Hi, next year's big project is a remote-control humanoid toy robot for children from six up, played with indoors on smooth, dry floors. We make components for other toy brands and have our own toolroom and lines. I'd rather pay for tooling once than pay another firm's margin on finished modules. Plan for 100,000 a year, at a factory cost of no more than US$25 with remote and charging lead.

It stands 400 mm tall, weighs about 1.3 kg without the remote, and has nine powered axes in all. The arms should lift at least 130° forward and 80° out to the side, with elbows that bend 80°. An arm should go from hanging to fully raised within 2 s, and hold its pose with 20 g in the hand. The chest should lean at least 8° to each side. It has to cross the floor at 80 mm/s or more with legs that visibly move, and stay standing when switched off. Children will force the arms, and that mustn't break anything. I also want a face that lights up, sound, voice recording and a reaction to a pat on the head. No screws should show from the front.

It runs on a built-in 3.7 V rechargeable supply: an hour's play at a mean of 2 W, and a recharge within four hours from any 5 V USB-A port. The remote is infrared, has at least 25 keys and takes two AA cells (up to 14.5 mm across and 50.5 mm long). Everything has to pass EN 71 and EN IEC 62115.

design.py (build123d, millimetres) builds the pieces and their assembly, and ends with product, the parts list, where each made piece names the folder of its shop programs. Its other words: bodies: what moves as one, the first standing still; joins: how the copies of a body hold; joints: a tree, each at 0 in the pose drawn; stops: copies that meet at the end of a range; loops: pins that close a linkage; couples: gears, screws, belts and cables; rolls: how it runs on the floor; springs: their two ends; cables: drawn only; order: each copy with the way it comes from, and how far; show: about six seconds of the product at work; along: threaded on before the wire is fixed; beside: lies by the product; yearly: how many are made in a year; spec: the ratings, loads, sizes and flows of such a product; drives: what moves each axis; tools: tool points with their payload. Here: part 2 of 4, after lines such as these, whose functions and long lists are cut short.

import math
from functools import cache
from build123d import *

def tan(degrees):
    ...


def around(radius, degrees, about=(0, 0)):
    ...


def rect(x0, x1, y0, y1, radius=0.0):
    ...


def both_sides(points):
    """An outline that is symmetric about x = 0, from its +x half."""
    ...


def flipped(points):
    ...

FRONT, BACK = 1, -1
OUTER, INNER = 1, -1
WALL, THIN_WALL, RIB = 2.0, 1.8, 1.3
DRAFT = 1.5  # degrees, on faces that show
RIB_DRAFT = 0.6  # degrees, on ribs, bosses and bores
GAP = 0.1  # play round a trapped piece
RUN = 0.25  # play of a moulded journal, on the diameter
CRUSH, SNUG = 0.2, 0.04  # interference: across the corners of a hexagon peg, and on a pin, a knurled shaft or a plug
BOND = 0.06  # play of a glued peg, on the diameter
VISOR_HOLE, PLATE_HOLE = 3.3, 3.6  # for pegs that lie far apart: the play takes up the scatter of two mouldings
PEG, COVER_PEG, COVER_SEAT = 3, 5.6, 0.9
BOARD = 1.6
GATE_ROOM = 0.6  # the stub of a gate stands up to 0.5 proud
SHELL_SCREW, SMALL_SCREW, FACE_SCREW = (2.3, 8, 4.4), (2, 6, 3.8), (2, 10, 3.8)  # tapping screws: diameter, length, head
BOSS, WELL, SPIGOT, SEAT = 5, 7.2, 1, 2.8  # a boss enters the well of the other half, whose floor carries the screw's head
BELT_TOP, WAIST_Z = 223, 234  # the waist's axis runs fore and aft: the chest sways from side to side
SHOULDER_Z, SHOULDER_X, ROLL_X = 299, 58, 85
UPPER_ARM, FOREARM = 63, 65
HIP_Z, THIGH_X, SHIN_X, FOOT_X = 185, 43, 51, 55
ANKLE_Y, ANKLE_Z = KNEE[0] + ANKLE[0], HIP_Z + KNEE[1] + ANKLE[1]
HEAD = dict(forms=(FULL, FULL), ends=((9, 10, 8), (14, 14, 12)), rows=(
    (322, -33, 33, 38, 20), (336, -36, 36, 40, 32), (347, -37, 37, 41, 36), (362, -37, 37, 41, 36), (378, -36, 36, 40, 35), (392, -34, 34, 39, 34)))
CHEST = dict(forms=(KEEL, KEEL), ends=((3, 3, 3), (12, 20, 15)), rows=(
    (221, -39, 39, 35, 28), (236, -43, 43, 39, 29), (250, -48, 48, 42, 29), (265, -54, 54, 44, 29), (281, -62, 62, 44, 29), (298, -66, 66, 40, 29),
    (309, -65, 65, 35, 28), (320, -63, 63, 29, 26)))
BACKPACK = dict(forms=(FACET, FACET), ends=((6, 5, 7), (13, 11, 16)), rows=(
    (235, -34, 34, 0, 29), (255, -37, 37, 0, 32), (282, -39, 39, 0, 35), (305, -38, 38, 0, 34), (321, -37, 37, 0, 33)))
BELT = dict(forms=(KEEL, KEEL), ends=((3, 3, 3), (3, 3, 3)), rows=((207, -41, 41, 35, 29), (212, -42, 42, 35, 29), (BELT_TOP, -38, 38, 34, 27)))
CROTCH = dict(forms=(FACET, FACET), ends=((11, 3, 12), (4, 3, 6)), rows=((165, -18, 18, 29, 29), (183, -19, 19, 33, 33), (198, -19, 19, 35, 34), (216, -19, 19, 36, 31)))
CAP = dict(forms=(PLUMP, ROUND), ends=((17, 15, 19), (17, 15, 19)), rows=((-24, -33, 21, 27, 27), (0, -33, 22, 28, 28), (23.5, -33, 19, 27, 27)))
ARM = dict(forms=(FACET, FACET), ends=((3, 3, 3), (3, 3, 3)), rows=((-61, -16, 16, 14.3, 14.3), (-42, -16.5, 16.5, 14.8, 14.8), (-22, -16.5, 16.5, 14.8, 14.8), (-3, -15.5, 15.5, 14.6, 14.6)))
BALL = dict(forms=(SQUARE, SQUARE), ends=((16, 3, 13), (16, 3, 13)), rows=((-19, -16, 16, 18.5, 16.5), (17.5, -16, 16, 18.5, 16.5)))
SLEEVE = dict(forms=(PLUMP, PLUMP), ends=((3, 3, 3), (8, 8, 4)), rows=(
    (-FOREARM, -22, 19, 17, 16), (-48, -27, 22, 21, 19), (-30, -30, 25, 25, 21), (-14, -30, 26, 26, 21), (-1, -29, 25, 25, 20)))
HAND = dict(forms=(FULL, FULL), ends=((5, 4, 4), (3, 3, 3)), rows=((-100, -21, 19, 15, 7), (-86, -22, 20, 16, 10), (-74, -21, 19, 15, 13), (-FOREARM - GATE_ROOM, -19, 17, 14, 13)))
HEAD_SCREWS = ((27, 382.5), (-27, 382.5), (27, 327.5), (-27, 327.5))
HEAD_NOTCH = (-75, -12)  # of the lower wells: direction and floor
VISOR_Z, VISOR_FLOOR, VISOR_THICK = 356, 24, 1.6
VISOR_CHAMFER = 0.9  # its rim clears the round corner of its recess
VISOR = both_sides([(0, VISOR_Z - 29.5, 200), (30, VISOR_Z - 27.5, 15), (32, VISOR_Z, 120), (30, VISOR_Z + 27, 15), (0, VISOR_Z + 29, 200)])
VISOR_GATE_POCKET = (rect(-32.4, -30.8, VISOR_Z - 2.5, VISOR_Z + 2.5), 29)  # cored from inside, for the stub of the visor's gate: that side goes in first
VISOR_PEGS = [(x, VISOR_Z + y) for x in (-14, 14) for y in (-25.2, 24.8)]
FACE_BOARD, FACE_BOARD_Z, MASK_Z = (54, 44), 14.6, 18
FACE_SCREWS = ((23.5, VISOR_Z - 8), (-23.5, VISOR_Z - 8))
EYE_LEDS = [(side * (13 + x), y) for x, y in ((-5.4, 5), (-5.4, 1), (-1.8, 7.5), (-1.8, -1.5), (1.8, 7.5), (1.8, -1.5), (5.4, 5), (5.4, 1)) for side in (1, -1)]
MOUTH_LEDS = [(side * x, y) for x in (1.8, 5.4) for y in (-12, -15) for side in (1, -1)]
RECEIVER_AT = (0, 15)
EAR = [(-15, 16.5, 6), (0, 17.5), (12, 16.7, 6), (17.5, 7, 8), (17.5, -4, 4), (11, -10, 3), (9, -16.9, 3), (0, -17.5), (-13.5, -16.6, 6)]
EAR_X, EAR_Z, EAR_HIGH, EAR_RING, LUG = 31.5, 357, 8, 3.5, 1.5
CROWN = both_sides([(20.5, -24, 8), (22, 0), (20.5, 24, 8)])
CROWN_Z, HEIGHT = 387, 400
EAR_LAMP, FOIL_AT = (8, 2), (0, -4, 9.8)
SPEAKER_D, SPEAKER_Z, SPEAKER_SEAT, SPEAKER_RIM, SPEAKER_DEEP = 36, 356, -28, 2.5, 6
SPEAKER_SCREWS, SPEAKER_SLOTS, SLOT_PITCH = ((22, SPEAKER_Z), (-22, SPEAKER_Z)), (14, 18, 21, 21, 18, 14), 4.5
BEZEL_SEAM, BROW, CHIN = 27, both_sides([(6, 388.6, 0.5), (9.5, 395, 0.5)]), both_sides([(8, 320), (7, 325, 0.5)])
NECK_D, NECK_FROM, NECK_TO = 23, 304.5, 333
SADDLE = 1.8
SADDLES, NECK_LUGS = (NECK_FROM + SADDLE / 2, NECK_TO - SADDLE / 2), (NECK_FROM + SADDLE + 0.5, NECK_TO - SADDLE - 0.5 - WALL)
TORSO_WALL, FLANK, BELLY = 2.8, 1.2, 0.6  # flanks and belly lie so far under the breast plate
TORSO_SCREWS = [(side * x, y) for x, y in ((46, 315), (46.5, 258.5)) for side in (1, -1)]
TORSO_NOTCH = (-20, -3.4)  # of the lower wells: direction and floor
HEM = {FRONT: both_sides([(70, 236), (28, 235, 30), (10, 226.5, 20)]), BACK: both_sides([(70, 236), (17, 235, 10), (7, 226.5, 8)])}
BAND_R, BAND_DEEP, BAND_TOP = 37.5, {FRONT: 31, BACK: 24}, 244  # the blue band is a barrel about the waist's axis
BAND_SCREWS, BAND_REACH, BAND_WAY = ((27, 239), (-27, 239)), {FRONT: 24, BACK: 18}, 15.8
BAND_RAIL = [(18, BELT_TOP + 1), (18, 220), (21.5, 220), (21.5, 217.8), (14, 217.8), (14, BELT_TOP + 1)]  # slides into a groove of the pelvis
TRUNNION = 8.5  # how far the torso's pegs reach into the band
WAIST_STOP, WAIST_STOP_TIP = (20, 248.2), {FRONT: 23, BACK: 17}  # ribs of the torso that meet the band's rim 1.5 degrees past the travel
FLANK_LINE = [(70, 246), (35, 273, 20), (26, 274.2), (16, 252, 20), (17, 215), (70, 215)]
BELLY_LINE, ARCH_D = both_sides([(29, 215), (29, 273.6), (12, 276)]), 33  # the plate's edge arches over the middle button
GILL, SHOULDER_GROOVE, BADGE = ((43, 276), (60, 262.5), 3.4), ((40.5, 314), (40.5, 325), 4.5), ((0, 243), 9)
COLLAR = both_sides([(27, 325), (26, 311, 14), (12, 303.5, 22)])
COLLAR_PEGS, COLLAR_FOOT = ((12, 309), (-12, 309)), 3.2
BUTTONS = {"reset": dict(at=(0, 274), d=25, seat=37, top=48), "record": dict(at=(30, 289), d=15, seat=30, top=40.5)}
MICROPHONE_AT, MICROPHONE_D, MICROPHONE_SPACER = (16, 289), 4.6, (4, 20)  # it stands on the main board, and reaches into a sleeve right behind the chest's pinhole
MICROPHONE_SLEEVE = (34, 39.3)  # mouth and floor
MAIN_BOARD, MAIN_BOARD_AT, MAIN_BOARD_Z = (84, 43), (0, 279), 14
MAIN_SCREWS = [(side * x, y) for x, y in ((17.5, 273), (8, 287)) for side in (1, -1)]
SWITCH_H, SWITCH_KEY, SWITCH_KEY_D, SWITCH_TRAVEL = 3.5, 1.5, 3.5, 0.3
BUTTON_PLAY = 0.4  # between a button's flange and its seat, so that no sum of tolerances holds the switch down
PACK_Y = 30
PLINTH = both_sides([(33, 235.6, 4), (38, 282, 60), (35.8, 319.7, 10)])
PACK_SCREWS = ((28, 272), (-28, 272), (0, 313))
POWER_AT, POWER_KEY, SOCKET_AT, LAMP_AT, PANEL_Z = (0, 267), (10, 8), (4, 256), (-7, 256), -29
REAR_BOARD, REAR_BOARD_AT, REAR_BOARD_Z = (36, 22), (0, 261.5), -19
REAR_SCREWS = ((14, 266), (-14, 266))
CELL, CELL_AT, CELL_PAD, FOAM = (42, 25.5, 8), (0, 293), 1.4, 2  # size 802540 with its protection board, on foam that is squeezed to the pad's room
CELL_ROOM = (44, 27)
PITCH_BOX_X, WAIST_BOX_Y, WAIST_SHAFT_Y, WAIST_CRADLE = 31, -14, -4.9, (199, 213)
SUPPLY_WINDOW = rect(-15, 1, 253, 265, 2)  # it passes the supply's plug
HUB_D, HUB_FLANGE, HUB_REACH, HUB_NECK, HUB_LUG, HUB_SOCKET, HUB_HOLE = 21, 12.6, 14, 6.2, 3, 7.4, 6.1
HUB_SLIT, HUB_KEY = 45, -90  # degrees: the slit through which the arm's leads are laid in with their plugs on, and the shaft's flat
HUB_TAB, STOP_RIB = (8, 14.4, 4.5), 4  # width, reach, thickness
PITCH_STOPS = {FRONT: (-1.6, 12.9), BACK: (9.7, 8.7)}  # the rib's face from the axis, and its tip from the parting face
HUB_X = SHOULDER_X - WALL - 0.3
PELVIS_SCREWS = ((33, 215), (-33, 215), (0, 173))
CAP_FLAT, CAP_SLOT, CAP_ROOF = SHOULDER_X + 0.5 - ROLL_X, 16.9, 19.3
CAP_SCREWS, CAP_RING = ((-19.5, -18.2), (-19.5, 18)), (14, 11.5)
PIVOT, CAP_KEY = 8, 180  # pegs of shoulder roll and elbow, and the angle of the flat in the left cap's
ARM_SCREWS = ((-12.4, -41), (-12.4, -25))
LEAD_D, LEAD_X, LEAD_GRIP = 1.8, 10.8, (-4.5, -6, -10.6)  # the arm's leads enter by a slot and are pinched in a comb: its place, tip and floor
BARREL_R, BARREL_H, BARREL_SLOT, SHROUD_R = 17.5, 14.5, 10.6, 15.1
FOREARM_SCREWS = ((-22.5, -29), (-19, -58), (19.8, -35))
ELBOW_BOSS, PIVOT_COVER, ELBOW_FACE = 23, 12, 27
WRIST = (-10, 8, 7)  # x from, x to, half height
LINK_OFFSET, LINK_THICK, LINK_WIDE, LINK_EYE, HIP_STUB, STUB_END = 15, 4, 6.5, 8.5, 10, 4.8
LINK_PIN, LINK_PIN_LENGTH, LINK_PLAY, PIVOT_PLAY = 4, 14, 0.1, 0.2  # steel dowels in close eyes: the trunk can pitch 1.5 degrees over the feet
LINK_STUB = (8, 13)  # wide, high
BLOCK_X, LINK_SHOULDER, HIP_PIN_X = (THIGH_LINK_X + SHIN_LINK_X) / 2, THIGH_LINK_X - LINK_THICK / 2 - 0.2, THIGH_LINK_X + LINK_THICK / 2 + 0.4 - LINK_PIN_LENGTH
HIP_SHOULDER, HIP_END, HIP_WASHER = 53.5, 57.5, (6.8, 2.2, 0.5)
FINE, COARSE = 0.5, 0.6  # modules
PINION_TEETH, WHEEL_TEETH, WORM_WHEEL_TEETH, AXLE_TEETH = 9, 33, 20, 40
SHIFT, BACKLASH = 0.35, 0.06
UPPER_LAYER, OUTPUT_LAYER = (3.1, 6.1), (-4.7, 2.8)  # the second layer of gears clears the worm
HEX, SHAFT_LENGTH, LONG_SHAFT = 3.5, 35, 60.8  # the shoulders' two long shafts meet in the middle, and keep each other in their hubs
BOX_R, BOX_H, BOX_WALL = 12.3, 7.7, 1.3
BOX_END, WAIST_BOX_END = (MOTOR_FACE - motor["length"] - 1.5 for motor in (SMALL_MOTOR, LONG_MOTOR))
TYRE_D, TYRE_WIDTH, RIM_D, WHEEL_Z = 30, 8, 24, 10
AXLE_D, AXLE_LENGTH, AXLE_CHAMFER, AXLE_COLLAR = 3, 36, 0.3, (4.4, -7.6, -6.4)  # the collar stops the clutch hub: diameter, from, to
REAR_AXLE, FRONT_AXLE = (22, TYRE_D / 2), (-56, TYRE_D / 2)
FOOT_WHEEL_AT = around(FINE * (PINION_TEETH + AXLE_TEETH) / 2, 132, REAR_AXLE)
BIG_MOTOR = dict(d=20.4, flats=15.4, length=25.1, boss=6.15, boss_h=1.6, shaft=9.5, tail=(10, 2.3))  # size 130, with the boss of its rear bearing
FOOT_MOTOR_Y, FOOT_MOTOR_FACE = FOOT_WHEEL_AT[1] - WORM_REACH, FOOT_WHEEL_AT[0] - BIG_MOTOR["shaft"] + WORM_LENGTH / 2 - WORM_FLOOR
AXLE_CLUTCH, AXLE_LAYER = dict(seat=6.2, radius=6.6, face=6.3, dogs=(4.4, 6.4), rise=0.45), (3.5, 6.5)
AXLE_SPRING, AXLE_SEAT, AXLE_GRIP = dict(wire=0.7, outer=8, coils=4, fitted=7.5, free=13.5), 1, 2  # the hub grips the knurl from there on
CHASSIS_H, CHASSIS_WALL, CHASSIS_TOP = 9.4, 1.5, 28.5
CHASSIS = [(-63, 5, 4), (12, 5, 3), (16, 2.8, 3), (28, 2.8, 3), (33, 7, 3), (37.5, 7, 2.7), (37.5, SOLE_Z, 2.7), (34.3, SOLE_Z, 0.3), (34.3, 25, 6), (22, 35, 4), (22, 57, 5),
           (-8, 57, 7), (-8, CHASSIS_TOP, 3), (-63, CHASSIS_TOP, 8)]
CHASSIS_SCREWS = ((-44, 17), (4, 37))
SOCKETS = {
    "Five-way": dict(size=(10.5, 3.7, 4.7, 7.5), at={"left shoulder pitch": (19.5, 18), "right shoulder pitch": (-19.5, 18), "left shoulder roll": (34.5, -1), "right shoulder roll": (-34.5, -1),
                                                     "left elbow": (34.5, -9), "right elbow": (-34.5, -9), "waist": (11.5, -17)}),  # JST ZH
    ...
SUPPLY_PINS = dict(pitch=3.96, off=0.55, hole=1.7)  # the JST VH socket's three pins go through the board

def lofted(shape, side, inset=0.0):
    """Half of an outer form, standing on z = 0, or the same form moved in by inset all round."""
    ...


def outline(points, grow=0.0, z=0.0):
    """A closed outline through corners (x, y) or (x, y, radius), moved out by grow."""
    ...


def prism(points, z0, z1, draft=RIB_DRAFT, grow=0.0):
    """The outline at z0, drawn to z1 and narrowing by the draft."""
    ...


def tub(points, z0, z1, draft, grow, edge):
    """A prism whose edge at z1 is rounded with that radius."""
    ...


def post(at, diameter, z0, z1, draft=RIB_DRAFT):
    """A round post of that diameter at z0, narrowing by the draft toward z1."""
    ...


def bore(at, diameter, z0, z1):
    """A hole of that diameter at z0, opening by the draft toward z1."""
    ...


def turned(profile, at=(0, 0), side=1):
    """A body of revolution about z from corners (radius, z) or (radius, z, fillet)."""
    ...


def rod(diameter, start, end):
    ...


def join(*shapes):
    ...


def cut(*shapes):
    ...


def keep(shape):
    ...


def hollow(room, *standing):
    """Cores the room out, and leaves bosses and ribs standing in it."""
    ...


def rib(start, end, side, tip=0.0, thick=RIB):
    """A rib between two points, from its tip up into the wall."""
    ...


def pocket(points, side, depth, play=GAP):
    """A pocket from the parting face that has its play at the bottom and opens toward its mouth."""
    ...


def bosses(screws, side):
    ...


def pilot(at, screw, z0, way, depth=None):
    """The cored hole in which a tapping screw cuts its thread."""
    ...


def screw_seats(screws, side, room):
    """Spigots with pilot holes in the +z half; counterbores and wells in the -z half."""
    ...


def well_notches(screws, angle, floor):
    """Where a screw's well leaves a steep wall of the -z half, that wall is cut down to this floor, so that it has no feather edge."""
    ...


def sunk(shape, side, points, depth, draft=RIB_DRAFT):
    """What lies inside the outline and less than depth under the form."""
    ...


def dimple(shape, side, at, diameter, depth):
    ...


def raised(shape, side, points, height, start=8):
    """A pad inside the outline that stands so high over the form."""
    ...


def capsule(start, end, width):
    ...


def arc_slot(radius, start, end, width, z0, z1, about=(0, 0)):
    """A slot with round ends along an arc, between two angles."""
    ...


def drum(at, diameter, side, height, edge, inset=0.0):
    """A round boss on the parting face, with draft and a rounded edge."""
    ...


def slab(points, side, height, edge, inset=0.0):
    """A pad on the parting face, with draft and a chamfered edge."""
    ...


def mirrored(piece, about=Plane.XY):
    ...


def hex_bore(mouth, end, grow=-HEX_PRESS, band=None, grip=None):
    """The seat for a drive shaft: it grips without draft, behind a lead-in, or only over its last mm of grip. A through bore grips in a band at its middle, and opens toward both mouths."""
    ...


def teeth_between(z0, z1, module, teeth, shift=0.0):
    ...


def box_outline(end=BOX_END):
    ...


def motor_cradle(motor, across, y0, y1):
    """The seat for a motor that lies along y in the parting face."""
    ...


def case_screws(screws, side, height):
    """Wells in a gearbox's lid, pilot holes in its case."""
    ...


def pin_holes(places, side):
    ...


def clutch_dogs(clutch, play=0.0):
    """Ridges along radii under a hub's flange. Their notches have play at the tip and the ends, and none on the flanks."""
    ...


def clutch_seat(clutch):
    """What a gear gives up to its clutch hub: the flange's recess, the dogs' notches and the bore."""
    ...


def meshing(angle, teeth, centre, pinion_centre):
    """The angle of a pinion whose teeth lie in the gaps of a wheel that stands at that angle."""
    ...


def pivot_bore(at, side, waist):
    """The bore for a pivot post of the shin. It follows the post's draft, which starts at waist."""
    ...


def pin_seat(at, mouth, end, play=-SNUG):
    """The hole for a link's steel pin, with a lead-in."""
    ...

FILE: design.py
def chassis_half(side):
    """It holds motor, gears and both axles, and rises as a tower to the ankle and to the pin of the shin's link."""
    floor, motor, lying = side * (CHASSIS_H - CHASSIS_WALL), BIG_MOTOR, Rot(0, 0, -90)
    ankle, link_pin, link_side = (0, ANKLE_Z), (LINK_OFFSET, ANKLE_Z), LINK_THICK / 2 + 0.2
    front, rear = FOOT_MOTOR_FACE + GAP + RIB / 2, FOOT_MOTOR_FACE - motor["length"] - GAP - RIB / 2
    boss_seat = lambda diameter, x: rod(diameter, (x - 1.5, FOOT_MOTOR_Y, 0), (x + 1.5, FOOT_MOTOR_Y, 0))
    with BuildPart() as part:
        join(tub(CHASSIS, 0, side * CHASSIS_H, 1, 0, 1.5 * CHASSIS_WALL))
        hollow(tub(CHASSIS, 0, floor, 1, -CHASSIS_WALL, CHASSIS_WALL / 2),
               rib((front, 4), (front, 20.8), side, thick=RIB - 0.15), rib((rear, 4), (rear, CHASSIS_TOP), side, thick=RIB - 0.15), rib((-10, 4), (-10, CHASSIS_TOP), side),
               *(post(at, 6.4 if side > 0 else 4.8, 0, 2 * floor, -RIB_DRAFT) for at in CHASSIS_SCREWS),
               post(FOOT_WHEEL_AT, 3.4, UPPER_LAYER[1] + 0.15 if side > 0 else -1.9, 2 * floor, -RIB_DRAFT),
               post(ankle, WELL + 3.4, side * 6, 2 * floor, -RIB_DRAFT), post(link_pin, LINK_PIN + 3.6, side * link_side, 2 * floor, -RIB_DRAFT))
        cut(lying * motor_cradle(motor, -FOOT_MOTOR_Y, rear + RIB / 2, front - RIB / 2), boss_seat(motor["boss"] + 0.05, front), boss_seat(motor["tail"][0] + 0.3, rear))
        cut(*(bore(at, AXLE_D + 0.15, side * (CHASSIS_H + 1), 0) for at in (REAR_AXLE, FRONT_AXLE)), pivot_bore(ankle, side, side * (SHIN_X - FOOT_X)))
        cut(pocket(rect(6, 25, 44, 60), side, link_side + 0.1, 0) - post(link_pin, LINK_PIN + 3.8, -5, 5, 0))
        cut(*pin_holes([FOOT_WHEEL_AT], side), pin_seat(link_pin, side * link_side, side * (LINK_PIN_LENGTH / 2 + GAP * (side > 0)), 0 if side > 0 else -SNUG))
        case_screws(CHASSIS_SCREWS, side, CHASSIS_H)
        if side > 0:
            cut(prism(rect(rear + 1.7, rear + 4.7, FOOT_MOTOR_Y - 3.5, FOOT_MOTOR_Y + 3.5, 1), floor - 1, CHASSIS_H + 1, 0))
    return part.part


def make_chassis_case():
    return chassis_half(-1)


def make_chassis_lid():
    return chassis_half(1)


def make_axle_gear():
    """It rides on the axle's hub, and backs off against the spring when the wheels are forced or held."""
    with BuildPart() as part:
        teeth_between(*AXLE_LAYER, FINE, AXLE_TEETH, -SHIFT)
        join(post((0, 0), AXLE_SPRING["outer"] + 0.4, AXLE_LAYER[0], AXLE_SEAT))
        clutch_seat(AXLE_CLUTCH)
    return part.part


def make_axle_hub():
    (collar, start, stop), hole, face, flange, seat = AXLE_COLLAR, (AXLE_D - SNUG) / 2, AXLE_CLUTCH["face"], AXLE_CLUTCH["radius"], AXLE_CLUTCH["seat"] / 2
    slim = seat - (face - start) * tan(RIB_DRAFT)
    with BuildPart() as part:
        join(turned([(collar / 2 + 0.1, start), (slim - 0.22, start), (slim, start + 0.3), (seat, face), (flange, face), (flange, -start - 0.2), (2.6, -start - 0.2), (2.6, -start),
                     (hole, -start), (hole, AXLE_GRIP), (hole + 0.1, stop + 0.3), (hole + 0.3, stop), (collar / 2 + 0.1, stop)]))
        join(*clutch_dogs(AXLE_CLUTCH))
    return part.part


def axle_profile():
    radius, end, (collar, start, stop) = AXLE_D / 2, AXLE_LENGTH / 2, AXLE_COLLAR
    return [(0, -end), (radius - AXLE_CHAMFER, -end), (radius, AXLE_CHAMFER - end), (radius, start), (collar / 2, start), (collar / 2, stop), (radius, stop),
            (radius, end - AXLE_CHAMFER), (radius - AXLE_CHAMFER, end), (0, end)]


def make_axle():
    """Straight-knurled where the hub and the wheels are pressed on: the hub up to the collar, the wheels up to the floors of their bores."""
    with BuildPart() as part:
        join(turned(axle_profile()))
    return part.part


def make_wheel():
    rim, hole, floor = RIM_D / 2, (AXLE_D - SNUG) / 2, AXLE_LENGTH / 2 - WHEEL_Z
    with BuildPart() as part:
        join(turned([(hole + 0.3, -0.4), (3, -0.4), (3, 0), (rim + 1, 0), (rim + 1, 1), (rim, 1), (rim - 0.08, TYRE_WIDTH + 1), (rim - 1.5, TYRE_WIDTH + 1), (rim - 1.6, 1.6),
                     (3.2, 1.6), (3.1, floor + 1), (0, floor + 1), (0, floor), (hole, floor), (hole, 0)]))
    return part.part


def make_tyre():
    inner = RIM_D / 2 - 0.3
    with BuildPart() as part:
        join(turned([(inner, 0), (TYRE_D / 2, 0), (TYRE_D / 2 - 0.1, TYRE_WIDTH, 1), (inner - 0.08, TYRE_WIDTH)]))
    return part.part


def foot_train():
    """Where the foot's worm wheel, motor and worm lie."""
    wheel = meshing(0, AXLE_TEETH, REAR_AXLE, FOOT_WHEEL_AT)
    motor = Pos(FOOT_MOTOR_FACE, FOOT_MOTOR_Y) * Rot(0, 0, -90) * Rot(-90, 0, 0)
    return dict(wheel=Pos(*FOOT_WHEEL_AT) * Rot(0, 0, wheel), motor=motor,
                worm=motor * Pos(0, 0, FOOT_WHEEL_AT[0] - FOOT_MOTOR_FACE) * Rot(0, 0, 180 - (wheel - 270) * WORM_WHEEL_TEETH))


# ================================================================ head
def head_skin(side, inset=0.0):
    with BuildPart() as part:
        join(lofted(HEAD, side, inset))
        if side == FRONT and not inset:
            cut(prism(rect(-45, 45, 315, 400), BEZEL_SEAM, 50, 0) - lofted(HEAD, side, 0.25))
            cut(*(prism(points, BEZEL_SEAM, 50, -RIB_DRAFT) - lofted(HEAD, side, 0.7) for points in (BROW, CHIN)))
            cut(tub(VISOR, 50, VISOR_FLOOR + WALL, 1, GAP + (50 - VISOR_FLOOR - WALL) * tan(1), WALL / 2))
        elif side == FRONT:
            cut(prism(VISOR, VISOR_FLOOR + WALL - inset, 50, -1, GAP + inset * 1.3))
    return part.part


def ear_frame(side):
    """The ear's x runs backward and its z outward; the right ear is the left one's mirror image."""
    return Pos(side * EAR_X, EAR_Z) * Rot(0, 90, 0)


CROWN_FRAME = Pos(0, CROWN_Z) * Rot(-90, 0, 0)


def neck_seat(side, lug_y):
    """The bore for the neck post and the notches for one pair of its lugs."""
    return [rod(NECK_D + 2 * GAP, (0, NECK_FROM - 1, 0), (0, NECK_TO + 1, 0)), pocket(rect(-17, 17, lug_y, lug_y + WALL), side, 4)]


def head_half(side):
    room = head_skin(side, WALL)
    standing = [*bosses(HEAD_SCREWS, side), *[rib((0, CROWN_Z - 1.5), (0, 395), side, 20)] * (side == BACK)]
    standing += [rib((way * (EAR_X - 2), EAR_Z + up * 19.6), (way * 40, EAR_Z + up * 19.6), side) for way in (1, -1) for up in (1, -1)]
    standing += [*(rib((way * 15, 318), (way * 15, SADDLES[1]), side) for way in (1, -1)), rib((-16.5, SADDLES[1]), (16.5, SADDLES[1]), side, thick=SADDLE)]
    standing += [rib((x, y), (1.3 * x, y + 8), side, thick=3.6 if side == FRONT else 5.6) for x, y in HEAD_SCREWS[:2]]
    if side == FRONT:
        standing += [post(at, 4.4, MASK_Z + RIB, 40, -RIB_DRAFT) for at in FACE_SCREWS]
    else:
        standing += [turned([(SPEAKER_D / 2 - 1.3, -40), (SPEAKER_D / 2 - 1.1, SPEAKER_SEAT), (SPEAKER_D / 2 + GAP, SPEAKER_SEAT), (SPEAKER_D / 2 + 0.15, SPEAKER_SEAT + 2),
                             (SPEAKER_D / 2 + 1.3, SPEAKER_SEAT + 2), (SPEAKER_D / 2 + 1.5, -40)], (0, SPEAKER_Z))]
        standing += [post((0.98 * x, y), 5.6, SPEAKER_SEAT + SPEAKER_RIM, -40, -RIB_DRAFT) for x, y in SPEAKER_SCREWS]
    with BuildPart() as part:
        join(head_skin(side))
        hollow(room, *standing)
        screw_seats(HEAD_SCREWS, side, room)
        cut(*neck_seat(side, NECK_LUGS[1]))
        cut(CROWN_FRAME * prism(CROWN, -3, 12, 0, GAP), pocket(rect(-4, 4, CROWN_Z, CROWN_Z + LUG), side, 27))
        for way in (1, -1):
            cut(ear_frame(way) * prism(EAR, -way * 3, way * 12, 0, GAP), pocket(rect(*sorted((way * EAR_X, way * (EAR_X + LUG))), EAR_Z - 21, EAR_Z + 21), side, 4))
        if side == FRONT:
            cut(prism(rect(-20.5, 20.5, VISOR_Z - 18, VISOR_Z + 19.5, 4), VISOR_FLOOR - 1, 40, 0), *(post(at, VISOR_HOLE, VISOR_FLOOR - 1, 40, 0) for at in VISOR_PEGS))
            cut(*(pilot(at, SMALL_SCREW, MASK_Z + RIB, 1, 7.5) for at in FACE_SCREWS), prism(VISOR_GATE_POCKET[0], VISOR_FLOOR - 1, VISOR_GATE_POCKET[1]))
        else:
            cut(*(prism(capsule(*((way * length / 2, SPEAKER_Z + SLOT_PITCH * (k - 2.5)) for way in (1, -1)), 1.8), -28.5, -40, -1) for k, length in enumerate(SPEAKER_SLOTS)))
            cut(*(pilot(at, SMALL_SCREW, SPEAKER_SEAT + SPEAKER_RIM, -1, 5.2) for at in SPEAKER_SCREWS), *well_notches(HEAD_SCREWS[2:], *HEAD_NOTCH))
    return part.part


def make_head_front():
    return head_half(FRONT)


def make_head_back():
    return head_half(BACK)


def make_visor():
    floor = VISOR_FLOOR + WALL
    with BuildPart() as part:
        join(lofted(HEAD, FRONT, -0.2))
        keep(prism(VISOR, floor + VISOR_CHAMFER, 50, DRAFT).fuse(prism(VISOR, floor + VISOR_CHAMFER, floor, 45)))
        hollow(lofted(HEAD, FRONT, VISOR_THICK) & prism(VISOR, floor - 1, 50, DRAFT, -VISOR_THICK), *(post(at, PEG + 1.2, floor, 50, -RIB_DRAFT) for at in VISOR_PEGS))
        join(*(post(at, PEG - BOND, floor + 1, VISOR_FLOOR, 0) for at in VISOR_PEGS))
    return part.part


def make_light_mask():
    """A black plate with a hole for each lamp of the face."""
    holes = [(x, y - VISOR_Z) for x, y in FACE_SCREWS]
    with BuildPart() as part:
        with BuildSketch():
            RectangleRounded(*FACE_BOARD, 4)
            with Locations(*EYE_LEDS, *MOUTH_LEDS):
                Circle(0.95, mode=Mode.SUBTRACT)
            with Locations(RECEIVER_AT):
                RectangleRounded(8, 8, 1, mode=Mode.SUBTRACT)
        extrude(amount=RIB)
        join(*(post(at, 4.6, 0, FACE_BOARD_Z + BOARD - MASK_Z) for at in holes))
        cut(*(post(at, SMALL_SCREW[0] + 0.2, -3, 3, 0) for at in holes))
    return part.part


def make_board(size, holes, about, corner=3):
    with BuildPart() as part:
        with BuildSketch():
            RectangleRounded(*size, corner)
            with Locations(*((x - about[0], y - about[1]) for x, y in holes)):
                Circle(SMALL_SCREW[0] / 2 + 0.2, mode=Mode.SUBTRACT)
        extrude(amount=BOARD)
    return part.part


def make_face_board():
    return make_board(FACE_BOARD, FACE_SCREWS, (0, VISOR_Z))


def make_crown():
    """The touch pad on top of the head: x to the left, y backward, z up from its lugs."""
    top, rise = HEIGHT - CROWN_Z, 4.5
    crest = lambda under: rod(2 * (95 - under), (-30, -8, top - 95), (30, -8, top - 95))
    dome = Solid.make_loft([outline(CROWN, grow, z) for grow, z in ((-0.2, rise - 1), (-1.8, rise + 3), (-4.2, top - 2), (-7.5, top + 0.2))])
    with BuildPart() as part:
        join(prism(CROWN, 0, rise - 1), dome)
        keep(crest(0))
        cut(prism(rect(-4.5, 4.5, -24, -20.2), rise + 2.5, top, -1) - dome.translate((0, 0.6, 0)))
        cut(Solid.make_loft([outline(CROWN, grow - WALL, z) for grow, z in ((0, 0), (-0.2, rise - 1.5), (-4.5, top - 3))], ruled=True) & crest(WALL) & prism(rect(-30, 30, -30, 30), -1, FOIL_AT[2], 0))
        cut(prism(both_sides([(9, -14, 3), (11, 12, 3)]), rise, top + 1, 0) - crest(0.5))
        join(*(prism(rect(-3.9, 3.9, *ends), 0, LUG, 0) for ends in ((-27, -23), (23, 27))))
    return part.part


def make_touch_foil():
    with BuildPart() as part:
        Box(22, 14, 0.1, align=(Align.CENTER, Align.CENTER, Align.MAX))
    return part.part


@cache
def make_ear_ring_left():
    with BuildPart() as part:
        join(Solid.make_loft([outline(EAR, grow, z) for grow, z in ((0, 0), (-0.1, EAR_HIGH - 1), (-1, EAR_HIGH))], ruled=True))
        join(*(prism(rect(-3.9, 3.9, *ends), 0, LUG, 0) for ends in ((16, 21), (-21, -16))))
        cut(prism(EAR, EAR_HIGH - 3, EAR_HIGH + 1, 0, -EAR_RING), prism(EAR, EAR_HIGH - 3, -1, -RIB_DRAFT, -WALL))
    return part.part


def make_ear_ring_right():
    return mirrored(make_ear_ring_left())


@cache
def make_ear_centre_left():
    """Glued into the ring from behind; its socket holds the ear's lamp."""
    with BuildPart() as part:
        join(prism(EAR, EAR_HIGH - 3, EAR_HIGH - 1.2, 0, -EAR_RING - BOND / 2), prism(EAR, EAR_HIGH - 4, EAR_HIGH - 3, 0, -WALL - GATE_ROOM))
        join(post(EAR_LAMP, 5.4, EAR_HIGH - 4, -0.5))
        cut(post(EAR_LAMP, 3 + GAP, -1, EAR_HIGH - 4, 0))
    return part.part


def make_ear_centre_right():
    return mirrored(make_ear_centre_left())


def make_led():
    """LED 3 mm, with its flange on z = 0."""
    with BuildPart() as part:
        join(turned([(0, 0), (1.9, 0), (1.9, 1), (1.5, 1), (1.5, 5.2, 1.4), (0, 5.2)]))
        join(*(post((x, 0), 0.5, 0, -4, 0) for x in (-1.27, 1.27)))
    return part.part


def make_speaker():
    with BuildPart() as part:
        join(turned([(0, 1.5), (14, 0.3), (16, 0.3), (16, 0), (SPEAKER_D / 2, 0), (SPEAKER_D / 2, SPEAKER_RIM), (15, SPEAKER_RIM), (9, 3.8), (9, SPEAKER_DEEP), (0, SPEAKER_DEEP)]))
    return part.part


def make_speaker_clamp():
    with BuildPart() as part:
        with BuildSketch():
            Circle(SPEAKER_D / 2 + 0.5)
            SlotOverall(2 * SPEAKER_SCREWS[0][0] + 6, 7)
            Circle(SPEAKER_D / 2 - 2.6, mode=Mode.SUBTRACT)
            with Locations(*((x, 0) for x, _ in SPEAKER_SCREWS)):
                Circle(SMALL_SCREW[0] / 2 + 0.1, mode=Mode.SUBTRACT)
        extrude(amount=BOARD)
    return part.part


def make_neck_post():
    with BuildPart() as part:
        join(*(rod(NECK_D, (0, NECK_FROM - 1, 0), (0, NECK_TO + 1, 0)) & prism(rect(-17, 17, NECK_FROM, NECK_TO), 0, way * NECK_D, 1) for way in (1, -1)))
        join(*(prism(rect(-17, 17, y, y + WALL), 0, way * 4, 1) for y in NECK_LUGS for way in (1, -1)))
        cut(neck_bore())
    return part.part


def neck_bore(beyond=1.0):
    radius = NECK_D / 2 - WALL
    return Solid.make_cone(radius, radius + (NECK_TO - NECK_FROM + beyond) * tan(RIB_DRAFT), NECK_TO - NECK_FROM + beyond, Plane((0, NECK_FROM, 0), z_dir=(0, 1, 0)))


# ================================================================ torso
def torso_form(side, depth=0.0):
    """The chest so far under its skin; on the back, with the backpack's plinth blended into it."""
    with BuildPart() as part:
        join(lofted(CHEST, side, depth))
        if side == BACK:
            join(prism(PLINTH, -PACK_Y, 0, -RIB_DRAFT, -0.4))
            fillet([edge for edge in part.edges(Select.NEW) if (edge @ 0.5).Z < -19], WALL / 2)
    return part.part


def torso_skin(side, inset=0.0):
    with BuildPart() as part:
        join(lofted(CHEST, side, TORSO_WALL) if inset else torso_form(side))
        if not inset:
            if side == FRONT:
                cut(prism(BELLY_LINE, 20, 55, -RIB_DRAFT).fuse(bore(BUTTONS["reset"]["at"], ARCH_D, 20, 55)) - lofted(CHEST, side, BELLY), dimple(CHEST, side, *BADGE, BELLY + 0.4))
                cut(*(sunk(CHEST, side, hand(capsule(*groove)), depth) for groove, depth in ((GILL, 0.9), (SHOULDER_GROOVE, 0.5)) for hand in (list, flipped)))
            cut(*(prism(hand(FLANK_LINE), -side, side * 55, -RIB_DRAFT) - torso_form(side, FLANK) for hand in (list, flipped)))
            cut(prism([*HEM[side], (-70, 200), (70, 200)], -side, side * 60, -RIB_DRAFT))
        keep(prism(rect(-SHOULDER_X, SHOULDER_X, 200, 340), 0, side * 60, 0.7, -inset))
        if side == BACK and inset:
            fillet([edge for edge in part.edges(Select.NEW) if (edge @ 0.5).Z < -1], WALL / 2)
            join(tub(PLINTH, 0, inset - PACK_Y, RIB_DRAFT, (PACK_Y - inset) * tan(RIB_DRAFT) - 0.4 - inset * 1.3, WALL / 2))
    return part.part


def box_side(across):
    """A joint gearbox as seen along its flank, with its output along x."""
    return rect(across - BOX_H, across + BOX_H, BOX_END, BOX_R)


def shifted(points, x, y):
    return [(p[0] + x, p[1] + y, *p[2:]) for p in points]

def torso_half(side):
    """It is open below, and hangs on the band by a peg in which the waist's shaft is keyed."""
    room, waist, peg = torso_skin(side, WALL), (0, WAIST_Z), BAND_DEEP[side] - TRUNNION
    standing = [*bosses(TORSO_SCREWS, side), *(rib((way * 15, SADDLES[0]), (way * 15, 325), side) for way in (1, -1)), rib((-16.5, SADDLES[0]), (16.5, SADDLES[0]), side, thick=SADDLE)]
    standing += [post(waist, PIVOT, side * peg, side * 50, -RIB_DRAFT), post(waist, PIVOT + 3.6, side * (BAND_DEEP[side] + 0.2), side * 50, -RIB_DRAFT)]
    for way in (1, -1):
        x = way * PITCH_BOX_X
        standing += [rib((x - 10, 256), (x + 10, 256), side, 6), rib((x, SHOULDER_Z + 7), (x, 325), side)]
        standing += [rib(*((way * WAIST_STOP[0], y) for y in (WAIST_STOP[1], 256)), side, WAIST_STOP_TIP[side], 2)]
        face, tip = PITCH_STOPS[side]
        standing += [rib(*((way * x, SHOULDER_Z + face + STOP_RIB / 2) for x in (HUB_X - HUB_TAB[2] - 1, SHOULDER_X)), side, tip, STOP_RIB)]
        if side == BACK:
            standing += [rib((x - 10, 285), (x + 10, 285), side, 6)]
    if side == FRONT:
        standing += [post(b["at"], b["d"] + 3.6, b["seat"] + BUTTON_PLAY, 50, -RIB_DRAFT) for b in BUTTONS.values()]
        standing += [post(MICROPHONE_AT, MICROPHONE_D + 3.4, MICROPHONE_SLEEVE[0], 50, -RIB_DRAFT)]
    with BuildPart() as part:
        join(torso_skin(side))
        hollow(room, *standing)
        screw_seats(TORSO_SCREWS, side, room)
        cut(*neck_seat(side, NECK_LUGS[0]), hex_socket(waist, peg, side, end=LONG_SHAFT / 2 - side * WAIST_SHAFT_Y + GAP, grip=5))
        for way in (1, -1):
            cut(rod(HUB_D + RUN, (way * (SHOULDER_X - 6), SHOULDER_Z, 0), (way * (SHOULDER_X + 1), SHOULDER_Z, 0)), pocket(shifted(box_side(way * PITCH_BOX_X), 0, SHOULDER_Z), side, BOX_R))
            cut(*(sunk(CHEST, side, capsule((way * 42, y + 2), (way * 60, y - 2), 1.6), FLANK + 0.4) for y in (247, 252) if side == BACK))
        if side == FRONT:
            cut(sunk(CHEST, side, COLLAR, 1.1) - prism(rect(-40, 40, 290, 330), -2, 3, 0), *(post(at, PEG, 20, 50, 0) for at in COLLAR_PEGS))
            cut(*(post(b["at"], b["d"] + 0.4, b["seat"] - 1, 50, -RIB_DRAFT) for b in BUTTONS.values()))
            (mouth, floor), radius = MICROPHONE_SLEEVE, MICROPHONE_D / 2 + GAP
            cut(turned([(0, mouth - 1), (radius + 0.6, mouth - 1), (radius + 0.6, mouth), (radius + 0.05, mouth + 0.8), (radius, floor), (1.2, floor), (1.35, 50), (0, 50)], MICROPHONE_AT))
        else:
            join(*(post(at, 5.4, MAIN_BOARD_Z, 1 - PACK_Y, -RIB_DRAFT) for at in MAIN_SCREWS))
            cut(*(hole for at in MAIN_SCREWS for hole in (pilot(at, SMALL_SCREW, MAIN_BOARD_Z, -1), bore(at, 3.2, MAIN_BOARD_Z - 7, -PACK_Y - 1))))
            cut(prism(SUPPLY_WINDOW, -PACK_Y - 1, -15, -RIB_DRAFT), *well_notches(TORSO_SCREWS[2:], *TORSO_NOTCH))
            cut(*(post(at, SHELL_SCREW[0] + 0.25, -PACK_Y - 1, -PACK_Y + WALL + 0.5, 0) for at in PACK_SCREWS))
    return part.part


def make_torso_front():
    return torso_half(FRONT)


def make_torso_back():
    return torso_half(BACK)


def make_collar():
    with BuildPart() as part:
        join(lofted(CHEST, FRONT, -0.3))
        keep(prism(COLLAR, COLLAR_FOOT, 55, RIB_DRAFT, -GAP))
        hollow(lofted(CHEST, FRONT, 1), *(post(at, PEG - BOND, 28, 50, 0) for at in COLLAR_PEGS))
        cut(rod(NECK_D + 0.6, (0, NECK_FROM, 0), (0, NECK_TO, 0)))
    return part.part


def band_skin(side, inset=0.0):
    radius, deep = BAND_R - inset, BAND_DEEP[side] - inset
    barrel = turned([(0, 0), (radius, 0), (radius - 0.6, 0.55 * deep, 0.7 * deep), (0.55 * radius, deep, deep), (0, deep)], (0, WAIST_Z), side)
    return barrel & prism(rect(-50, 50, BELT_TOP + inset, BAND_TOP + 5 * inset), 0, side * 40)


def band_half(side):
    """It stands on the pelvis and reaches up into the torso, whose peg it bears; the gearbox and the leads pass between its two rails."""
    room, waist, reach = band_skin(side, WALL), (0, WAIST_Z), side * BAND_REACH[side]
    with BuildPart() as part:
        join(band_skin(side))
        hollow(room, *bosses(BAND_SCREWS, side), post(waist, PIVOT + 3.6, side * (BAND_DEEP[side] - 5), side * 40, -RIB_DRAFT))
        screw_seats(BAND_SCREWS, side, room)
        join(*(prism(rail, 0, reach) for rail in (BAND_RAIL, flipped(BAND_RAIL))))
        cut(bore(waist, PIVOT + RUN, side * (BAND_DEEP[side] - TRUNNION), side * 40), prism(rect(-BAND_WAY, BAND_WAY, 215, BELT_TOP + WALL + 1), -side, reach + side))
    return part.part


def make_waist_band_front():
    return band_half(FRONT)


def make_waist_band_back():
    return band_half(BACK)


def make_button(button):
    """A dome with a flange behind the chest wall, and a hollow stem that is pressed on its switch's key."""
    radius, seat, top, foot = button["d"] / 2, button["seat"], button["top"], MAIN_BOARD_Z + BOARD + SWITCH_H + SWITCH_KEY
    rim, inner, grip, roof = top - 0.4 * radius, radius - 0.1 - THIN_WALL, (SWITCH_KEY_D - SNUG / 2) / 2, top - THIN_WALL
    with BuildPart() as part:
        with BuildSketch(Plane.XZ):
            with BuildLine():
                Polyline((0, top), (0, roof), (1.1, roof), (1.35, foot), (grip, foot), (grip, foot - 0.7), (grip + 0.25, foot - 1), (3, foot - 1), (3.3, roof - 0.4))
                ThreePointArc((3.3, roof - 0.4), (0.75 * inner, roof - 0.19 * inner), (inner, rim - 0.8))
                Polyline((inner, rim - 0.8), (inner + 0.12, seat - RIB), (radius + 1.2, seat - RIB), (radius + 1.2, seat), (radius, seat), (radius - 0.1, rim))
                TangentArc((0, top), (radius - 0.1, rim), tangent=(1, 0))
            make_face()
        revolve(axis=Axis.Z)
    return part.part


def make_reset_button():
    return make_button(BUTTONS["reset"])


def make_record_button():
    return make_button(BUTTONS["record"])


def make_switch_body():
    with BuildPart() as part:
        Box(6, 6, SWITCH_H, align=(Align.CENTER, Align.CENTER, Align.MIN))
        cut(post((0, 0), 3.56, SWITCH_H + 1, 1.5, 0), post((0, 0), 4.7, 2.7, 2 - SWITCH_TRAVEL - 0.3, 0))
    return part.part


def make_switch_key():
    with BuildPart() as part:
        join(post((0, 0), SWITCH_KEY_D, 2, SWITCH_H + SWITCH_KEY, 0), post((0, 0), 4.6, 1.7, 2.7, 0))
    return part.part


def make_microphone():
    diameter, length = MICROPHONE_SPACER
    with BuildPart() as part:
        join(post((0, 0), diameter, 0, length, 0), post((0, 0), MICROPHONE_D, length, length + 3, 0))
    return part.part


def make_main_board():
    x, y = SOCKETS["Supply"]["at"]["supply"]
    with BuildPart() as part:
        add(make_board(MAIN_BOARD, MAIN_SCREWS, MAIN_BOARD_AT))
        with Locations((x, y + SUPPLY_PINS["off"], BOARD)), GridLocations(SUPPLY_PINS["pitch"], 0, 3, 1):
            Hole(SUPPLY_PINS["hole"] / 2)
    return part.part


def make_rear_board():
    return make_board(REAR_BOARD, REAR_SCREWS, REAR_BOARD_AT)


def centred(at, size, radius=0.0):
    return rect(at[0] - size[0] / 2, at[0] + size[0] / 2, at[1] - size[1] / 2, at[1] + size[1] / 2, radius)


def backpack_skin(inset=0.0):
    scoop = Plane.YZ.offset(-20 - inset) * Face(outline([(283, -36), (299, -28.5, WALL / 2), (300, -45), (283, -45)], inset))
    with BuildPart() as part:
        join(lofted(BACKPACK, BACK, inset))
        cut(tub(both_sides([(17, 243, 3), (20, 274, 3)]), -45, PANEL_Z + inset, 8, inset + (45 + PANEL_Z + inset) * tan(8), WALL / 2 + inset))
        if inset:
            fillet(part.edges(Select.NEW), WALL / 2)
        cut(Solid.extrude(scoop, (40 + 2 * inset, 0, 0)) & prism(both_sides([(23, 278), (18, 304)]), -25, -50, -2, inset))
    return part.part


def make_backpack():
    with BuildPart() as part:
        join(backpack_skin())
        hollow(backpack_skin(WALL), *(post(at, BOSS, 0, -50, -RIB_DRAFT) for at in PACK_SCREWS), *(post(at, 4.4, REAR_BOARD_Z - BOARD, -50, -RIB_DRAFT) for at in REAR_SCREWS),
               *(rib((x, CELL_AT[1] - 16), (x, CELL_AT[1] + 16), BACK) for x in (-12, 12)), rib((-25, CELL_AT[1]), (25, CELL_AT[1]), BACK))
        cut(*(pilot(at, SHELL_SCREW, 0, -1, 16) for at in PACK_SCREWS), *(pilot(at, SMALL_SCREW, REAR_BOARD_Z - BOARD, -1, 6) for at in REAR_SCREWS))
        cut(pocket(centred(CELL_AT, CELL_ROOM), BACK, CELL[2] + CELL_PAD - GAP))
        cut(prism(centred(POWER_AT, POWER_KEY, 2), PANEL_Z + 4, -40, 0, 0.2), prism(centred(SOCKET_AT, (11.5, 7.5), 2.5), PANEL_Z + 4, -40, 0), post(LAMP_AT, 2.5, PANEL_Z + 4, -40, 0))
        cut(*(sunk(BACKPACK, BACK, capsule((way * 24, 282), (way * 45, 279), 1.3), 0.6) for way in (1, -1)))
    return part.part


def make_power_button():
    seat, foot = PANEL_Z + WALL + BUTTON_PLAY, REAR_BOARD_Z - BOARD - SWITCH_H - SWITCH_KEY
    with BuildPart() as part:
        join(prism(centred((0, 0), POWER_KEY, 2), foot, seat, 0, 1), prism(centred((0, 0), POWER_KEY, 2), seat, PANEL_Z - 2, 2))
        cut(*(prism(rect(x - 0.9, x + 0.9, -2.4, 2.4, 0.5), foot + 1, PANEL_Z - 0.5) for x in (-2.6, 2.6)))
    return part.part


def make_cell():
    with BuildPart() as part:
        Box(*CELL, align=(Align.CENTER, Align.CENTER, Align.MAX))
        fillet(part.edges().filter_by(Axis.X), 1.5)
    return part.part


def make_cell_pad():
    with BuildPart() as part:
        with BuildSketch():
            RectangleRounded(CELL[0] - 4, CELL[1] - 4, 3)
        extrude(amount=FOAM)
    return part.part


def make_hub():
    """Carries an arm past the torso's wall: the flange runs inside that wall (z = 0), the two lugs key into the shoulder cap."""
    radius, top = HUB_D / 2, HUB_NECK + WALL
    with BuildPart() as part:
        join(turned([(0, -WALL), (HUB_FLANGE, -WALL), (HUB_FLANGE, 0), (radius, 0), (radius - 0.1, top), (radius - THIN_WALL, top), (radius - THIN_WALL - 0.1, 0), (3.6, 0), (3.5, top), (0, top)]))
        for way in (1, -1):
            cut(prism(rect(*sorted((way * (radius - 0.8), way * 20)), -HUB_LUG - 0.3, HUB_LUG + 0.3), HUB_NECK, -WALL - 1, -RIB_DRAFT))
            join(prism(rect(*sorted((way * (radius - 1.2), way * HUB_REACH)), -HUB_LUG, HUB_LUG), HUB_NECK, top, 0))
        join(prism(rect(-HUB_TAB[0] / 2, HUB_TAB[0] / 2, radius - 0.5, HUB_TAB[1]), 0, -HUB_TAB[2]))
        cut(arc_slot(HUB_HOLE, HUB_SLIT, 180 - HUB_SLIT, 4.4, -3, 1), prism(rect(HUB_HOLE, 15, -1.1, 1.1), top + 1, -3).rotate(Axis.Z, HUB_SLIT))
        cut(hex_bore(-WALL, HUB_SOCKET - WALL).rotate(Axis.Z, HUB_KEY))
    return part.part


# ================================================================ pelvis
def pelvis_skin(side, inset=0.0):
    with BuildPart() as part:
        join(lofted(BELT, side, inset), lofted(CROTCH, side, inset))
    return part.part


def pelvis_half(side):
    """The waist's gearbox stands in two ribs of the front half, and two ribs of the back half press on its lid."""
    room, groove = pelvis_skin(side, WALL), both_sides([(BAND_RAIL[0][0], BELT_TOP + 3), *BAND_RAIL[1:4]])
    cradle = [rib((-17.5, y), (17.5, y), side, 6) for y in WAIST_CRADLE] if side == FRONT else [rib(*((x, y) for y in WAIST_CRADLE), side, WAIST_BOX_Y + BOX_H + GAP, 1.6) for x in (-10, 10)]
    with BuildPart() as part:
        join(pelvis_skin(side))
        if side == FRONT:
            join(raised(CROTCH, side, both_sides([(6, 169.5, 1), (7.5, 178, 1)]), 0.7))
        hollow(room, *bosses(PELVIS_SCREWS, side), *cradle, *(rib((x, 216), (x, 226), side, thick=7) for x in (-20, 20)))
        if side == BACK:
            join(*(piece & prism(rect(-20, 20, 190, 220), -1, 10, 0) for piece in cradle))
        screw_seats(PELVIS_SCREWS, side, room)
        cut(prism(groove, -side, side * (BAND_REACH[side] + GAP), RIB_DRAFT, GAP))
        cut(rod(HIP_STUB + 2 * GAP, (-20.5, HIP_Z, 0), (20.5, HIP_Z, 0)))
        if side == BACK:
            cut(Pos(0, HIP_Z) * Rot(-90, 0, 0) * link_stub(20.5, 0.03), prism(centred((0, HIP_Z), (41, LINK_STUB[1])), -LINK_OFFSET, 1, -RIB_DRAFT, 0.03))
        else:
            cut(pocket(rect(-BOX_R, BOX_R, WAIST_Z + BOX_END, 216), side, BOX_H - WAIST_BOX_Y))
    return part.part


def make_pelvis_front():
    return pelvis_half(FRONT)


def make_pelvis_back():
    return pelvis_half(BACK)


def link_stub(reach, play=0.0):
    """The rear beam of the hip bridge, along x."""
    wide, high = (size / 2 + play for size in LINK_STUB)
    flank = [(wide - 0.05, -high, wide - 0.3), (wide, 0), (wide - 0.05, high, wide - 0.3)]
    return Solid.extrude(Plane.YZ.offset(-reach) * Face(outline(shifted(both_sides(flank), LINK_OFFSET, 0))), (2 * reach, 0, 0))


def make_hip_bridge(cored=True):
    """Two stubs a side: the front one carries the thigh and, in its groove, the foot's lead."""
    half = [(HIP_STUB / 2, HIP_SHOULDER - 0.4), (HIP_STUB / 2 - 0.4, HIP_SHOULDER), (STUB_END / 2, HIP_SHOULDER), (STUB_END / 2, HIP_END - 0.3), (STUB_END / 2 - 0.3, HIP_END), (0, HIP_END)]
    with BuildPart() as part:
        join(turned([*((r, -z) for r, z in half[::-1]), *half]).rotate(Axis.Z, 37).rotate(Axis.Y, 90), link_stub(LINK_SHOULDER))
        for way in (1, -1):
            join(prism(rect(-19.5, 19.5, 0, LINK_OFFSET), 0, way), *(prism(rect(x - 0.9, x + 0.9, -7, LINK_OFFSET - 1), 0, way * 8) for x in (-15.3, 15.3)))
            cut(prism(centred((0, LINK_OFFSET), (2 * HIP_PIN_X - 4, 2.6), 1.2), way * 1.5, way * 9, -1))
        cut(prism(rect(-49.5, 49.5, -1.4, 1.4, 1.3), 0.2, 9, -1))
        if cored:
            cut(*hip_pilots(1))
    return part.part


def hip_pilots(beyond):
    """The holes for the hip's screw and for the link's pin: first the left side's, then the right side's."""
    holes = (bore((0, 0), 0.78 * SMALL_SCREW[0], HIP_END - 6.5, HIP_END + beyond),
             pin_seat((0, LINK_OFFSET), LINK_SHOULDER, HIP_PIN_X).fuse(post((0, LINK_OFFSET), LINK_PIN + 2, LINK_SHOULDER, HIP_END + beyond, 0)))
    return [hole.rotate(Axis.Y, way * 90) for way in (1, -1) for hole in holes]


# ================================================================ arms
def hex_socket(at, mouth, side, turn=0, end=SHAFT_LENGTH / 2, grip=None):
    """The keyed seat for an end of a drive shaft."""
    return hex_bore(side * mouth, side * (end + GAP), grip=grip).rotate(Axis.Z, turn).translate((*at, 0))


def cap_skin(side, inset=0.0):
    with BuildPart() as part:
        join(lofted(CAP, side, inset))
        keep(prism(rect(CAP_FLAT, 40, -40, 40), 0, side * 40, 0.7, -inset))
        if not inset:
            join(slab([(-17, 20.5), (10, 20.5, 1), (10, 25, 2), (-6, 26.5, 8), (-17, 24, 1)], side, 9, 1.2))
    return part.part


@cache
def cap_half(side):
    room, lugs, web = cap_skin(side, WALL), HUB_X + HUB_NECK - ROLL_X, 1.8 if side == FRONT else 3.4
    with BuildPart() as part:
        join(cap_skin(side))
        hollow(room, *bosses(CAP_SCREWS, side), *(rib((CAP_FLAT, way * (11.7 + web / 2)), (lugs + 3.8, way * (11.7 + web / 2)), side, thick=web) for way in (1, -1)),
               *(rib(around(-9, turn), around(9, turn), side, CAP_SLOT - 0.5) for turn in (0, 90)))
        cut(prism(rect(-15, 40, -40, CAP_ROOF), side * CAP_SLOT, -side, -1).fuse(post((0, 0), 2 * CAP_ROOF + 0.1, side * CAP_SLOT, -side, -1)) - post((0, 0), 19, side * (CAP_SLOT - 0.5), side * 20, 0))
        join(post((0, 0), PIVOT + 0.1, side * 26.5, side * 11))
        screw_seats(CAP_SCREWS, side, room)
        cut(rod(HUB_D + GAP, (CAP_FLAT - 1, 0, 0), (lugs + 3, 0, 0)), pocket(rect(lugs, lugs + WALL, -HUB_REACH, HUB_REACH), side, HUB_LUG))
        cut(hex_socket((0, 0), 11, side, CAP_KEY, grip=3), post((0, 0), 2.6, side * 17, side * 25.5))
        cut(prism(rect(-13, 7, 18.5, 24), -side, side * 6.5))
        if side == BACK:
            cut(*(prism(capsule((x, y), (x, 1.5 * y), 5.1), -10, -40, -RIB_DRAFT) for x, y in CAP_SCREWS))
            cut(dimple(CAP, side, (0, 0), CAP_RING[0], 0.4) - post((0, 0), CAP_RING[1], -20, -40))
    return part.part


def make_shoulder_front_left():
    return cap_half(FRONT)


def make_shoulder_back_left():
    return cap_half(BACK)


def make_shoulder_front_right():
    return mirrored(cap_half(FRONT), Plane.YZ)


def make_shoulder_back_right():
    return mirrored(cap_half(BACK), Plane.YZ)


ELBOW = (0, -UPPER_ARM)


def arm_skin(side, inset=0.0):
    with BuildPart() as part:
        join(lofted(ARM, side, inset), lofted(BALL, side, inset), drum(ELBOW, 2 * BARREL_R - 0.4, side, BARREL_H, 1, inset))
        join(drum((-14, 16 - UPPER_ARM), 12, side, BARREL_H - 1, 1, inset))
    return part.part


@cache
def arm_half(side):
    room, reach, (comb, tip, floor) = arm_skin(side, THIN_WALL), BOX_R + 0.7, LEAD_GRIP
    with BuildPart() as part:
        join(arm_skin(side))
        hollow(room, *bosses(ARM_SCREWS, side), *(rib((-18, y), (18, y), side, 4) for y in (-17, -34)), rib((0, BOX_R + 0.3), (0, 20), side),
               post(ELBOW, PIVOT, side * 10.2, side * 20, -RIB_DRAFT), *[rib((BOX_H, comb), (18, comb), side, -tip, 1.6)] * (side == INNER))
        cut(prism(rect(-30, reach, -UPPER_ARM - 30, reach + 1.3 - UPPER_ARM), side * BARREL_SLOT, -side, -1) - post(ELBOW, PIVOT + 1, side * 10.2, side * 20, 0))
        join(post(ELBOW, PIVOT, side * (BARREL_H - 0.5), side * 19, 0.8))
        screw_seats(ARM_SCREWS, side, room)
        cut(pocket(rect(-BOX_H, BOX_H, BOX_END, 0), side, BOX_R), rod(PIVOT + RUN, (-20, 0, 0), (20, 0, 0)), hex_socket(ELBOW, 10.2, side))
        if side == INNER:
            cut(prism(rect(LEAD_X - 2.2, LEAD_X + 1.8, -2, 22, 1.5), 1, -25, -1), prism(centred((LEAD_X, comb), (LEAD_D - 0.2, 3)), floor, tip + 1, -RIB_DRAFT))
    return part.part


def make_upper_arm_outer_left():
    return arm_half(OUTER)


def make_upper_arm_inner_left():
    return arm_half(INNER)


def make_upper_arm_outer_right():
    return mirrored(arm_half(OUTER))


def make_upper_arm_inner_right():
    return mirrored(arm_half(INNER))


SHROUD_TAIL = rect(-BOX_R - 0.15 - RIB, -BOX_R - 0.15, -25, -5)


def make_elbow_shroud():
    """Closes the crook of the elbow over the gearbox, and slides into the barrel as the elbow bends; its tail is trapped in the forearm."""
    with BuildPart() as part:
        for way in (1, -1):
            band = turned([(SHROUD_R - 1.5, 0), (SHROUD_R, 0), (SHROUD_R - 0.1, 9.5), (SHROUD_R - 1.4, 9.5)], side=way)
            join(band & prism([(-6, 20), (-20, 20), (-20, -8), (-BOX_R - 0.4, -8), (-BOX_R - 0.4, 0), (-10, 0)], 0, way * 10), prism(SHROUD_TAIL, 0, way * 9.5), prism(rect(-16.5, -BOX_R - 0.5, -25, -25 + RIB), 0, way * 9.5))
    return part.part


def forearm_skin(side, inset=0.0):
    with BuildPart() as part:
        join(lofted(SLEEVE, side, inset))
        cut(prism([(-45, -21), (-8, -1), (-8, 12), (-45, 12)], -side, side * 40, -DRAFT, inset))
        cut(post((0, 0), (41 if side == OUTER else 37) + 2 * inset, side * ((22 if side == OUTER else 18.5) - inset), side * 30, -25))
        join(drum((0, 0), 2 * BARREL_R, side, 22.5 if side == OUTER else 19.5, 3, inset), drum((0, 0), ELBOW_BOSS, side, ELBOW_FACE if side == OUTER else 22.5, 2, inset))
    return part.part


def cover_seat(face):
    return post((0, 0), PIVOT_COVER, face - COVER_SEAT, face + 1, 0), post((0, 0), COVER_PEG, face - COVER_SEAT - 3, face, 0)


@cache
def forearm_half(side):
    room, notch = forearm_skin(side, WALL), BARREL_H + 0.8
    with BuildPart() as part:
        join(forearm_skin(side))
        hollow(room, *bosses(FOREARM_SCREWS, side), rib((-35, -22.9), (0, -22.9), side), rib((0, -22.9), (30, -22.9), side), rib((-35, -40), (30, -40), side), rib((0, -50), (0, -40), side, 2),
               rib((-21.5, -26), (-10, -26), side, 2, 1.2), post((0, 0), PIVOT + 3.4, side * (BARREL_H + 0.2), side * 30, -RIB_DRAFT))
        cut(prism(rect(-45, 17.3, -17.5, 30), side * notch, -side, -1).fuse(post((0, 0), 2 * BARREL_R + 1, side * notch, -side, -1)) - post((0, 0), PIVOT + 4, side * (BARREL_H + 0.2), side * 20, 0))
        screw_seats(FOREARM_SCREWS, side, room)
        cut(pocket(box_outline(), side, BOX_H), pocket(SHROUD_TAIL, side, 9.5), pocket(rect(-16.5, -BOX_R, -25, -25 + RIB), side, 9.5), bore((0, 0), PIVOT + RUN - 0.1, side * 19.4, side * 10))
        cut(pocket(rect(-5.2, 1.5, -44, -20), side, 10.5, 0), pocket(rect(WRIST[0], WRIST[1], -FOREARM - 1, 3 - FOREARM), side, WRIST[2]))
        if side == OUTER:
            cut(*cover_seat(ELBOW_FACE), bore((0, 0), COVER_PEG + 0.6, ELBOW_FACE - COVER_SEAT - 2.8, 19))
            cut(*(dimple(SLEEVE, side, at, d, 0.4) for at, d in (((1, -31), 9), ((1, -42), 5))))
        else:
            cut(turned([(6, -23), (6.1, -22), (7.2, -22), (7.3, -23)]))
    return part.part


def make_forearm_outer_left():
    return forearm_half(OUTER)


def make_forearm_inner_left():
    return forearm_half(INNER)


def make_forearm_outer_right():
    return mirrored(forearm_half(OUTER))


def make_forearm_inner_right():
    return mirrored(forearm_half(INNER))


def make_cover(diameter, peg):
    """A disc on a hollow peg, which enters a pivot's well."""
    with BuildPart() as part:
        join(turned([(0, 0), (diameter / 2 - GAP, 0), (diameter / 2 - GAP, 1.6, 0.8), (0, 1.6)]), peg)
        cut(bore((0, 0), 2.4, 0, -3))
    return part.part


def make_pivot_cover():
    return make_cover(PIVOT_COVER, post((0, 0), COVER_PEG - BOND, 0, -2.8, 0))


def hand_skin(side, inset=0.0):
    with BuildPart() as part:
        join(lofted(HAND, side, inset), prism(rect(WRIST[0], WRIST[1], -FOREARM - 5, 4.4 - FOREARM), 0, side * (WRIST[2] - inset), RIB_DRAFT, -inset))
        if not inset:
            join(prism(rect(WRIST[0] - 3, WRIST[1] + 3, WALL + GAP - FOREARM, 4.4 - FOREARM), 0, side * (WRIST[2] + 2.5)))
    return part.part
